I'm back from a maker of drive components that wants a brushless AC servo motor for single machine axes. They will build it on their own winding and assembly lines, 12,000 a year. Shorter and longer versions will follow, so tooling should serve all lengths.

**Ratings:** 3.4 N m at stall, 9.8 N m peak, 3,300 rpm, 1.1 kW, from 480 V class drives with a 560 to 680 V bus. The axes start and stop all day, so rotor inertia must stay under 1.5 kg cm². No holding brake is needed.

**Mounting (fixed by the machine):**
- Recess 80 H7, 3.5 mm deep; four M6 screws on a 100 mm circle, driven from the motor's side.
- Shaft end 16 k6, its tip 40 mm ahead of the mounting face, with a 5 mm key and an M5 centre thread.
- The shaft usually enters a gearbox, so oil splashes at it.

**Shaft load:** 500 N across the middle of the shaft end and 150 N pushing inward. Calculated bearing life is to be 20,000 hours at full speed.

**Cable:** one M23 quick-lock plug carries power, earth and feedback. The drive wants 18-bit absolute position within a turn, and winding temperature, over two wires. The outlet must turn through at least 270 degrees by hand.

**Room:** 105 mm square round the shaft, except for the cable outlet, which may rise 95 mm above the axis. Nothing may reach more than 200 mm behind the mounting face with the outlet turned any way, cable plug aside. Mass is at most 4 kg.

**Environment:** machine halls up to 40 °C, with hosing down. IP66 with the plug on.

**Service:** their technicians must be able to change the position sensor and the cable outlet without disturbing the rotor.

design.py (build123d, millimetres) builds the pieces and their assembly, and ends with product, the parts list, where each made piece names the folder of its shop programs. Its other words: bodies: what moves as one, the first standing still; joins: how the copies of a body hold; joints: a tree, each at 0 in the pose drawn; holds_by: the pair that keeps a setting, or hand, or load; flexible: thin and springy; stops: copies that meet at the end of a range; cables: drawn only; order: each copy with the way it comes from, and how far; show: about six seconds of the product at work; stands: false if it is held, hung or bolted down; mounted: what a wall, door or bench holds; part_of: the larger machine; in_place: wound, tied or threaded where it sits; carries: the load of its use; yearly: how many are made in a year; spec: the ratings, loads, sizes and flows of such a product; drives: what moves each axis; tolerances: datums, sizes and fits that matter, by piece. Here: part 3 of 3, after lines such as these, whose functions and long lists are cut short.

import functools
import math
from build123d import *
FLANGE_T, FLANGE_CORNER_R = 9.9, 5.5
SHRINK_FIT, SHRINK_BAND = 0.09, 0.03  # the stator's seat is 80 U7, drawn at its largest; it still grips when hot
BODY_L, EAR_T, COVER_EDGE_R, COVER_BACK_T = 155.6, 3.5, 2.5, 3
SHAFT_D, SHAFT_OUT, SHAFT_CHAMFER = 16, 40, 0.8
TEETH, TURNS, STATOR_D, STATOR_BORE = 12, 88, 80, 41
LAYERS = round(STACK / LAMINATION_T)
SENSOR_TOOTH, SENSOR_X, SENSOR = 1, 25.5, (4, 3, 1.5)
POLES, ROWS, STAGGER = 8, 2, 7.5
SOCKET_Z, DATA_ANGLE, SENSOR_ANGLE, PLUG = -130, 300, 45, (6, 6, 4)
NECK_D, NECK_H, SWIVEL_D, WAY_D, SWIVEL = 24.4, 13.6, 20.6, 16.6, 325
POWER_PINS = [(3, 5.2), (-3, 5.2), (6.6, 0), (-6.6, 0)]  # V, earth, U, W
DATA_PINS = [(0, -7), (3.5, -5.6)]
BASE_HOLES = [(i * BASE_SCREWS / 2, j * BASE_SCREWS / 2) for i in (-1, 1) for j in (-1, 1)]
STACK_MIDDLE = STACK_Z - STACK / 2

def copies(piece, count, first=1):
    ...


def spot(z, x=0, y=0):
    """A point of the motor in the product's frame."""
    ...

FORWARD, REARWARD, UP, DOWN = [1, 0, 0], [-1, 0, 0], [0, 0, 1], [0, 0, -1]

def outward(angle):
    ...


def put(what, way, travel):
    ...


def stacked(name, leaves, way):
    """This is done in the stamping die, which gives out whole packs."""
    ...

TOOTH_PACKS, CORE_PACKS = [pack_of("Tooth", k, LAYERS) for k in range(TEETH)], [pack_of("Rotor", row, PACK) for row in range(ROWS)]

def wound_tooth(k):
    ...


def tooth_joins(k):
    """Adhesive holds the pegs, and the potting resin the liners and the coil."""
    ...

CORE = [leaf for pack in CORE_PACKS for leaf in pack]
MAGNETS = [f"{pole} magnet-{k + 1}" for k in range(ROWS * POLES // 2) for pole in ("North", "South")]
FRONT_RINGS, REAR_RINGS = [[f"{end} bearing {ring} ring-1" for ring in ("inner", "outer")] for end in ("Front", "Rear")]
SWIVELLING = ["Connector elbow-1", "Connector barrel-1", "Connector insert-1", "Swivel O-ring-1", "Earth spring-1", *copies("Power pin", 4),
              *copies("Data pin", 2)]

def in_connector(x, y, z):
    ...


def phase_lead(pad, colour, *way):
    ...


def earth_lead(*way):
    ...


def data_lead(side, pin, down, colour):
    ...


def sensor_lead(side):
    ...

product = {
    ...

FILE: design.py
    "joins": [
        *[join for tooth in range(TEETH) for join in tooth_joins(tooth)],
        *[[a, b, "press"] for pack in TOOTH_PACKS + CORE_PACKS for a, b in zip(pack, pack[1:])],  # the interlocks
        # The barrel is shrunk onto the whole ring of teeth, and its pin keys the ring besides.
        [TOOTH_PACKS[0][LAYERS // 2], "Barrel-1", "press"],
        ["Potting-1", "Barrel-1", "glue"], ["Ring board-1", "Potting-1", "glue"], ["Power header-1", "Ring board-1", "solder"],
        ["Thermistor-1", f"Coil-{SENSOR_TOOTH + 1}", "glue"],
        *[[name, "Magnet adhesive-1", "glue"] for name in CORE + MAGNETS],
        *[[name, "Rotor band-1", "glue"] for name in MAGNETS],
        *[[name, "Shaft-1", "glue"] for name in CORE],
        *[[ring, pack[0], "glue"] for ring, pack in zip(copies("Balance ring", 2), CORE_PACKS)],
        # Thread locker; the earth screw has its lock washer instead.
        *[[name, "Barrel-1", "glue"] for name in copies("Housing screw", 4) + copies("Cover screw", 4) + copies("Plate screw", 4)],
        *[[name, "Front flange-1", "glue"] for name in copies("Clamp screw", 4)],
        *[[name, "Rear cover-1", "glue"] for name in copies("Connector screw", 4)],
        *[[name, "Bearing plate-1", "glue"] for name in copies("Tether screw", 2)],
        ["Encoder screw-1", "Shaft-1", "glue"],
        *[[name, "Shaft-1", "press"] for name in (*copies("Balance ring", 2), FRONT_RINGS[0], REAR_RINGS[0], "Key-1")],
        *[[name, "Barrel-1", "press"] for name in ("Stator pin-1", "Plate dowel-1")],
        *[[name, "Front flange-1", "press"] for name in (FRONT_RINGS[1], "Shaft seal-1")],
        ["Shaft circlip-1", "Shaft-1", "snap"], ["Lead grommet-1", "Bearing plate-1", "snap"], ["Power plug-1", "Power header-1", "snap"],
        ["Earth plug-1", "Earth terminal-1", "press"], ["Earth spring-1", "Power pin-2", "press"],
        *[[name, "Encoder body-1", "press"] for name in ("Encoder tether-1", *copies("Encoder plug", 2))],
        *[[name, "Connector barrel-1", "press"] for name in ("Connector elbow-1", "Connector insert-1")],
        *[[name, "Connector insert-1", "press"] for name in (*copies("Power pin", 4), *copies("Data pin", 2))],
        *[[name, "Barrel-1", "glue"] for name in (*copies("Warning label", 2), "Serial label-1")],
    ],
    "joints": [
        {"name": "shaft", "type": "hinge", "on": "stator", "moves": "rotor", "at": spot(0), "axis": FORWARD},
        {"name": "swivel", "type": "hinge", "on": "stator", "moves": "connector", "at": in_connector(0, 0, 0), "axis": UP,
         "range": [-SWIVEL / 2, SWIVEL / 2], "holds_by": ["Swivel O-ring-1", "Connector base-1"]},
    ],
    "stops": [{"joint": "swivel", "at": end * SWIVEL / 2, "between": ["Connector elbow-1", "Connector base-1"]} for end in (-1, 1)],
    # With the magnets at 105 C (1.21 T), 352 turns a phase give 0.92 N m for each ampere of peak current: 3.4 N m at 3.7 A, with 87 W lost in
    # the hot winding. At the peak the teeth saturate, and 12.5 A give 9.8 N m. Cold, the back EMF is 275 V between lines at 3300 rpm.
    "drives": [{"joint": "shaft", "by": ["Coil-1", "North magnet-1"], "rated": 3.4, "peak": 9.8, "speed": 3300 * 6, "brake": False}],
    # Power: the drive in its cabinet, three phases from a 560 to 680 V bus, 3.7 A at stall and 12.5 A peak. Power pins U, V, W -> 0.75 mm2 leads
    #   -> power plug -> header -> ring board -> four coils a phase -> star point. The drive fuses this rail, and its safe torque off cuts it;
    #   there is no brake.
    # Earth: the earth pin -> green and yellow lead -> earth plug -> tab on the bare boss of the bearing plate.
    #   The connector's shell: earth pin -> earth spring -> elbow and barrel -> swivel spring -> base -> the cover's bare seat.
    # Feedback: the drive's 7 to 12 V, 0.15 A, carried on the data pair. Data pins -> plug -> encoder.
    # Winding temperature: thermistor -> its two leads -> second plug -> the encoder's sensor input, 3.3 V, 1 mA.
    "cables": [
        phase_lead(0, "brown", POWER_PINS[2], (-2.4, 0.6), -1, 1),
        phase_lead(1, "black", POWER_PINS[0], (-5.6, 0.6), -1, -1),
        phase_lead(2, "blue", POWER_PINS[3], (-2.4, -1.8), 1, 1),
        earth_lead(POWER_PINS[1], (-5.6, -1.8), 1, -1),
        data_lead(1, DATA_PINS[0], (2, 3), "white"),
        data_lead(-1, DATA_PINS[1], (2, 4.2), "#58a6e0"),
        sensor_lead(1), sensor_lead(-1),
    ],
    "order": [
        *[stacked(f"tooth pack {k + 1}", pack, REARWARD) for k, pack in enumerate(TOOTH_PACKS)],
        *[stacked(f"core pack {row + 1}", pack, way) for row, (pack, way) in enumerate(zip(CORE_PACKS, (REARWARD, FORWARD)))],
        *[wound_tooth(k) for k in range(TEETH)],
        {"group": "board", "steps": [{"put": ["Ring board-1"]}, put("Power header-1", REARWARD, 10)]},
        {"group": "wound stator", "steps": [
            {"put": ["@tooth 1"]}, *[put(f"@tooth {k + 1}", FORWARD, 80) for k in range(1, TEETH)],
            # A collet draws the teeth round and tight on each other, and holds them while the pegs' adhesive sets.
            put("Retaining ring-1", FORWARD, 20), put("Retaining ring-2", REARWARD, 20),
            put("Thermistor-1", REARWARD, 15), put("@board", REARWARD, 15)]},
        {"group": "flange", "steps": [{"put": ["Front flange-1"]}, put("Flange O-ring-1", REARWARD, 20)]},
        {"group": "rotor", "steps": [
            {"put": ["Shaft-1"]}, put("Balance ring-1", REARWARD, 90), put("@core pack 1", REARWARD, 85), put("@core pack 2", REARWARD, 60),
            put("Balance ring-2", REARWARD, 35),
            {"put": ["Magnet adhesive-1"], "in_place": "poured"},
            *[put(name, outward(k * 360 / POLES), 15) for k, name in enumerate(MAGNETS)], {"put": ["Rotor band-1"], "in_place": "wound"},
            put("Clamp plate-1", FORWARD, 70), put(FRONT_RINGS, FORWARD, 70), put("Shaft circlip-1", FORWARD, 55), put(REAR_RINGS, REARWARD, 25),
            put("@flange", FORWARD, 70),  # warmed, it drops over the bearing
            put(copies("Clamp screw", 4), REARWARD, 20)]},
        {"group": "plate", "steps": [{"put": ["Bearing plate-1"]}, put("Plate O-ring-1", FORWARD, 20), put("Cover O-ring-1", REARWARD, 20),
                                     put("Wave spring washer-1", FORWARD, 20), put("Bearing O-ring-1", FORWARD, 20)]},
        # The receptacle comes with its leads and plugs on; they pass the opening, and are clipped down in the open cover.
        {"group": "cover", "steps": [
            {"put": ["Rear cover-1"]}, put("Base O-ring-1", UP, 10), put(["Connector base-1", "Swivel spring-1", *SWIVELLING], UP, 20),
            # Each screw is put in and driven from straight above, with the elbow swivelled out of its way
            *[{"put": [f"Connector screw-{k + 1}"], "path": [[0, 0, 10.05], [x, y, 0]]} for k, (x, y) in enumerate(BASE_HOLES)],
            put(["Power lead clip-1", "Data lead clip-1"], FORWARD, 45), put(copies("Clip screw", 2), FORWARD, 45)]},
        {"put": ["Barrel-1"]}, put("Stator pin-1", outward(0), 10), put("Plate dowel-1", REARWARD, 10),
        put("@wound stator", REARWARD, 100),  # into the heated barrel, which shrinks onto it; the rings' notch finds the pin
        {"put": ["Potting-1"], "in_place": "poured"},
        # A mandrel, screwed into the shaft's rear end and guided in the barrel's open rear seat, keeps the magnets off the teeth.
        put("@rotor", FORWARD, 130), put(copies("Housing screw", 4), FORWARD, 30),
        put("@plate", REARWARD, 25), put(copies("Plate screw", 4), REARWARD, 25), put("Lead grommet-1", REARWARD, 20),
        put(["Encoder body-1", "Encoder tether-1", "Encoder shaft-1"], REARWARD, 25), put("Encoder screw-1", REARWARD, 50),
        put(copies("Tether screw", 2), REARWARD, 35),
        put("Earth terminal-1", REARWARD, 30), put("Lock washer-1", REARWARD, 30), put("Earth screw-1", REARWARD, 35),
        put("Encoder plug-2", outward(SENSOR_ANGLE), 10),
        # The cover's three plugs go in while it is held off; then it closes.
        put("Encoder plug-1", outward(DATA_ANGLE), 10), put("Earth plug-1", REARWARD, 20), put("Power plug-1", REARWARD, 20),
        put("@cover", REARWARD, 45), put(copies("Cover screw", 4), REARWARD, 50),
        put("Shaft seal-1", FORWARD, 50), put("Key-1", UP, 10),
        put(["Warning label-1", "Serial label-1"], [0, -1, 0], 10), put("Warning label-2", [0, 1, 0], 10),
    ],
    "show": [
        {"move": {"swivel": 120}, "seconds": 1}, {"move": {"swivel": 0}, "seconds": 1},
        {"move": {"shaft": 90}, "seconds": 0.5}, {"move": {"shaft": 180}, "seconds": 0.5}, {"move": {"shaft": -180}, "seconds": 1},
        {"move": {"shaft": 1080}, "seconds": 2.5, "steady": True},
    ],
    "stands": False,
    "mounted": ["Front flange-1"],
    "part_of": "machine axis",
    "carries": [{"on": ["Shaft-1"], "newtons": 500}],
    "tolerances": {"Barrel": {"features": [{"at": [0, (STATOR_D - SHRINK_FIT) / 2, STACK_MIDDLE + FLANGE_T], "size": [-SHRINK_BAND, 0]}]}},
    "spec": {"grams": 3300, "size": [BODY_L + SHAFT_OUT, None, None], "volts": 480, "watts": 1100, "ip": 66, "mates": [["Front flange-1", "PCD 100"]],
             "loads": [{"on": "Shaft-1", "newtons": 500, "way": DOWN, "at": spot(SHAFT_OUT / 2)},
                       {"on": "Shaft-1", "newtons": 150, "way": REARWARD, "at": spot(SHAFT_OUT)}, {"joint": "shaft", "newton_metres": 9.8}]},
}
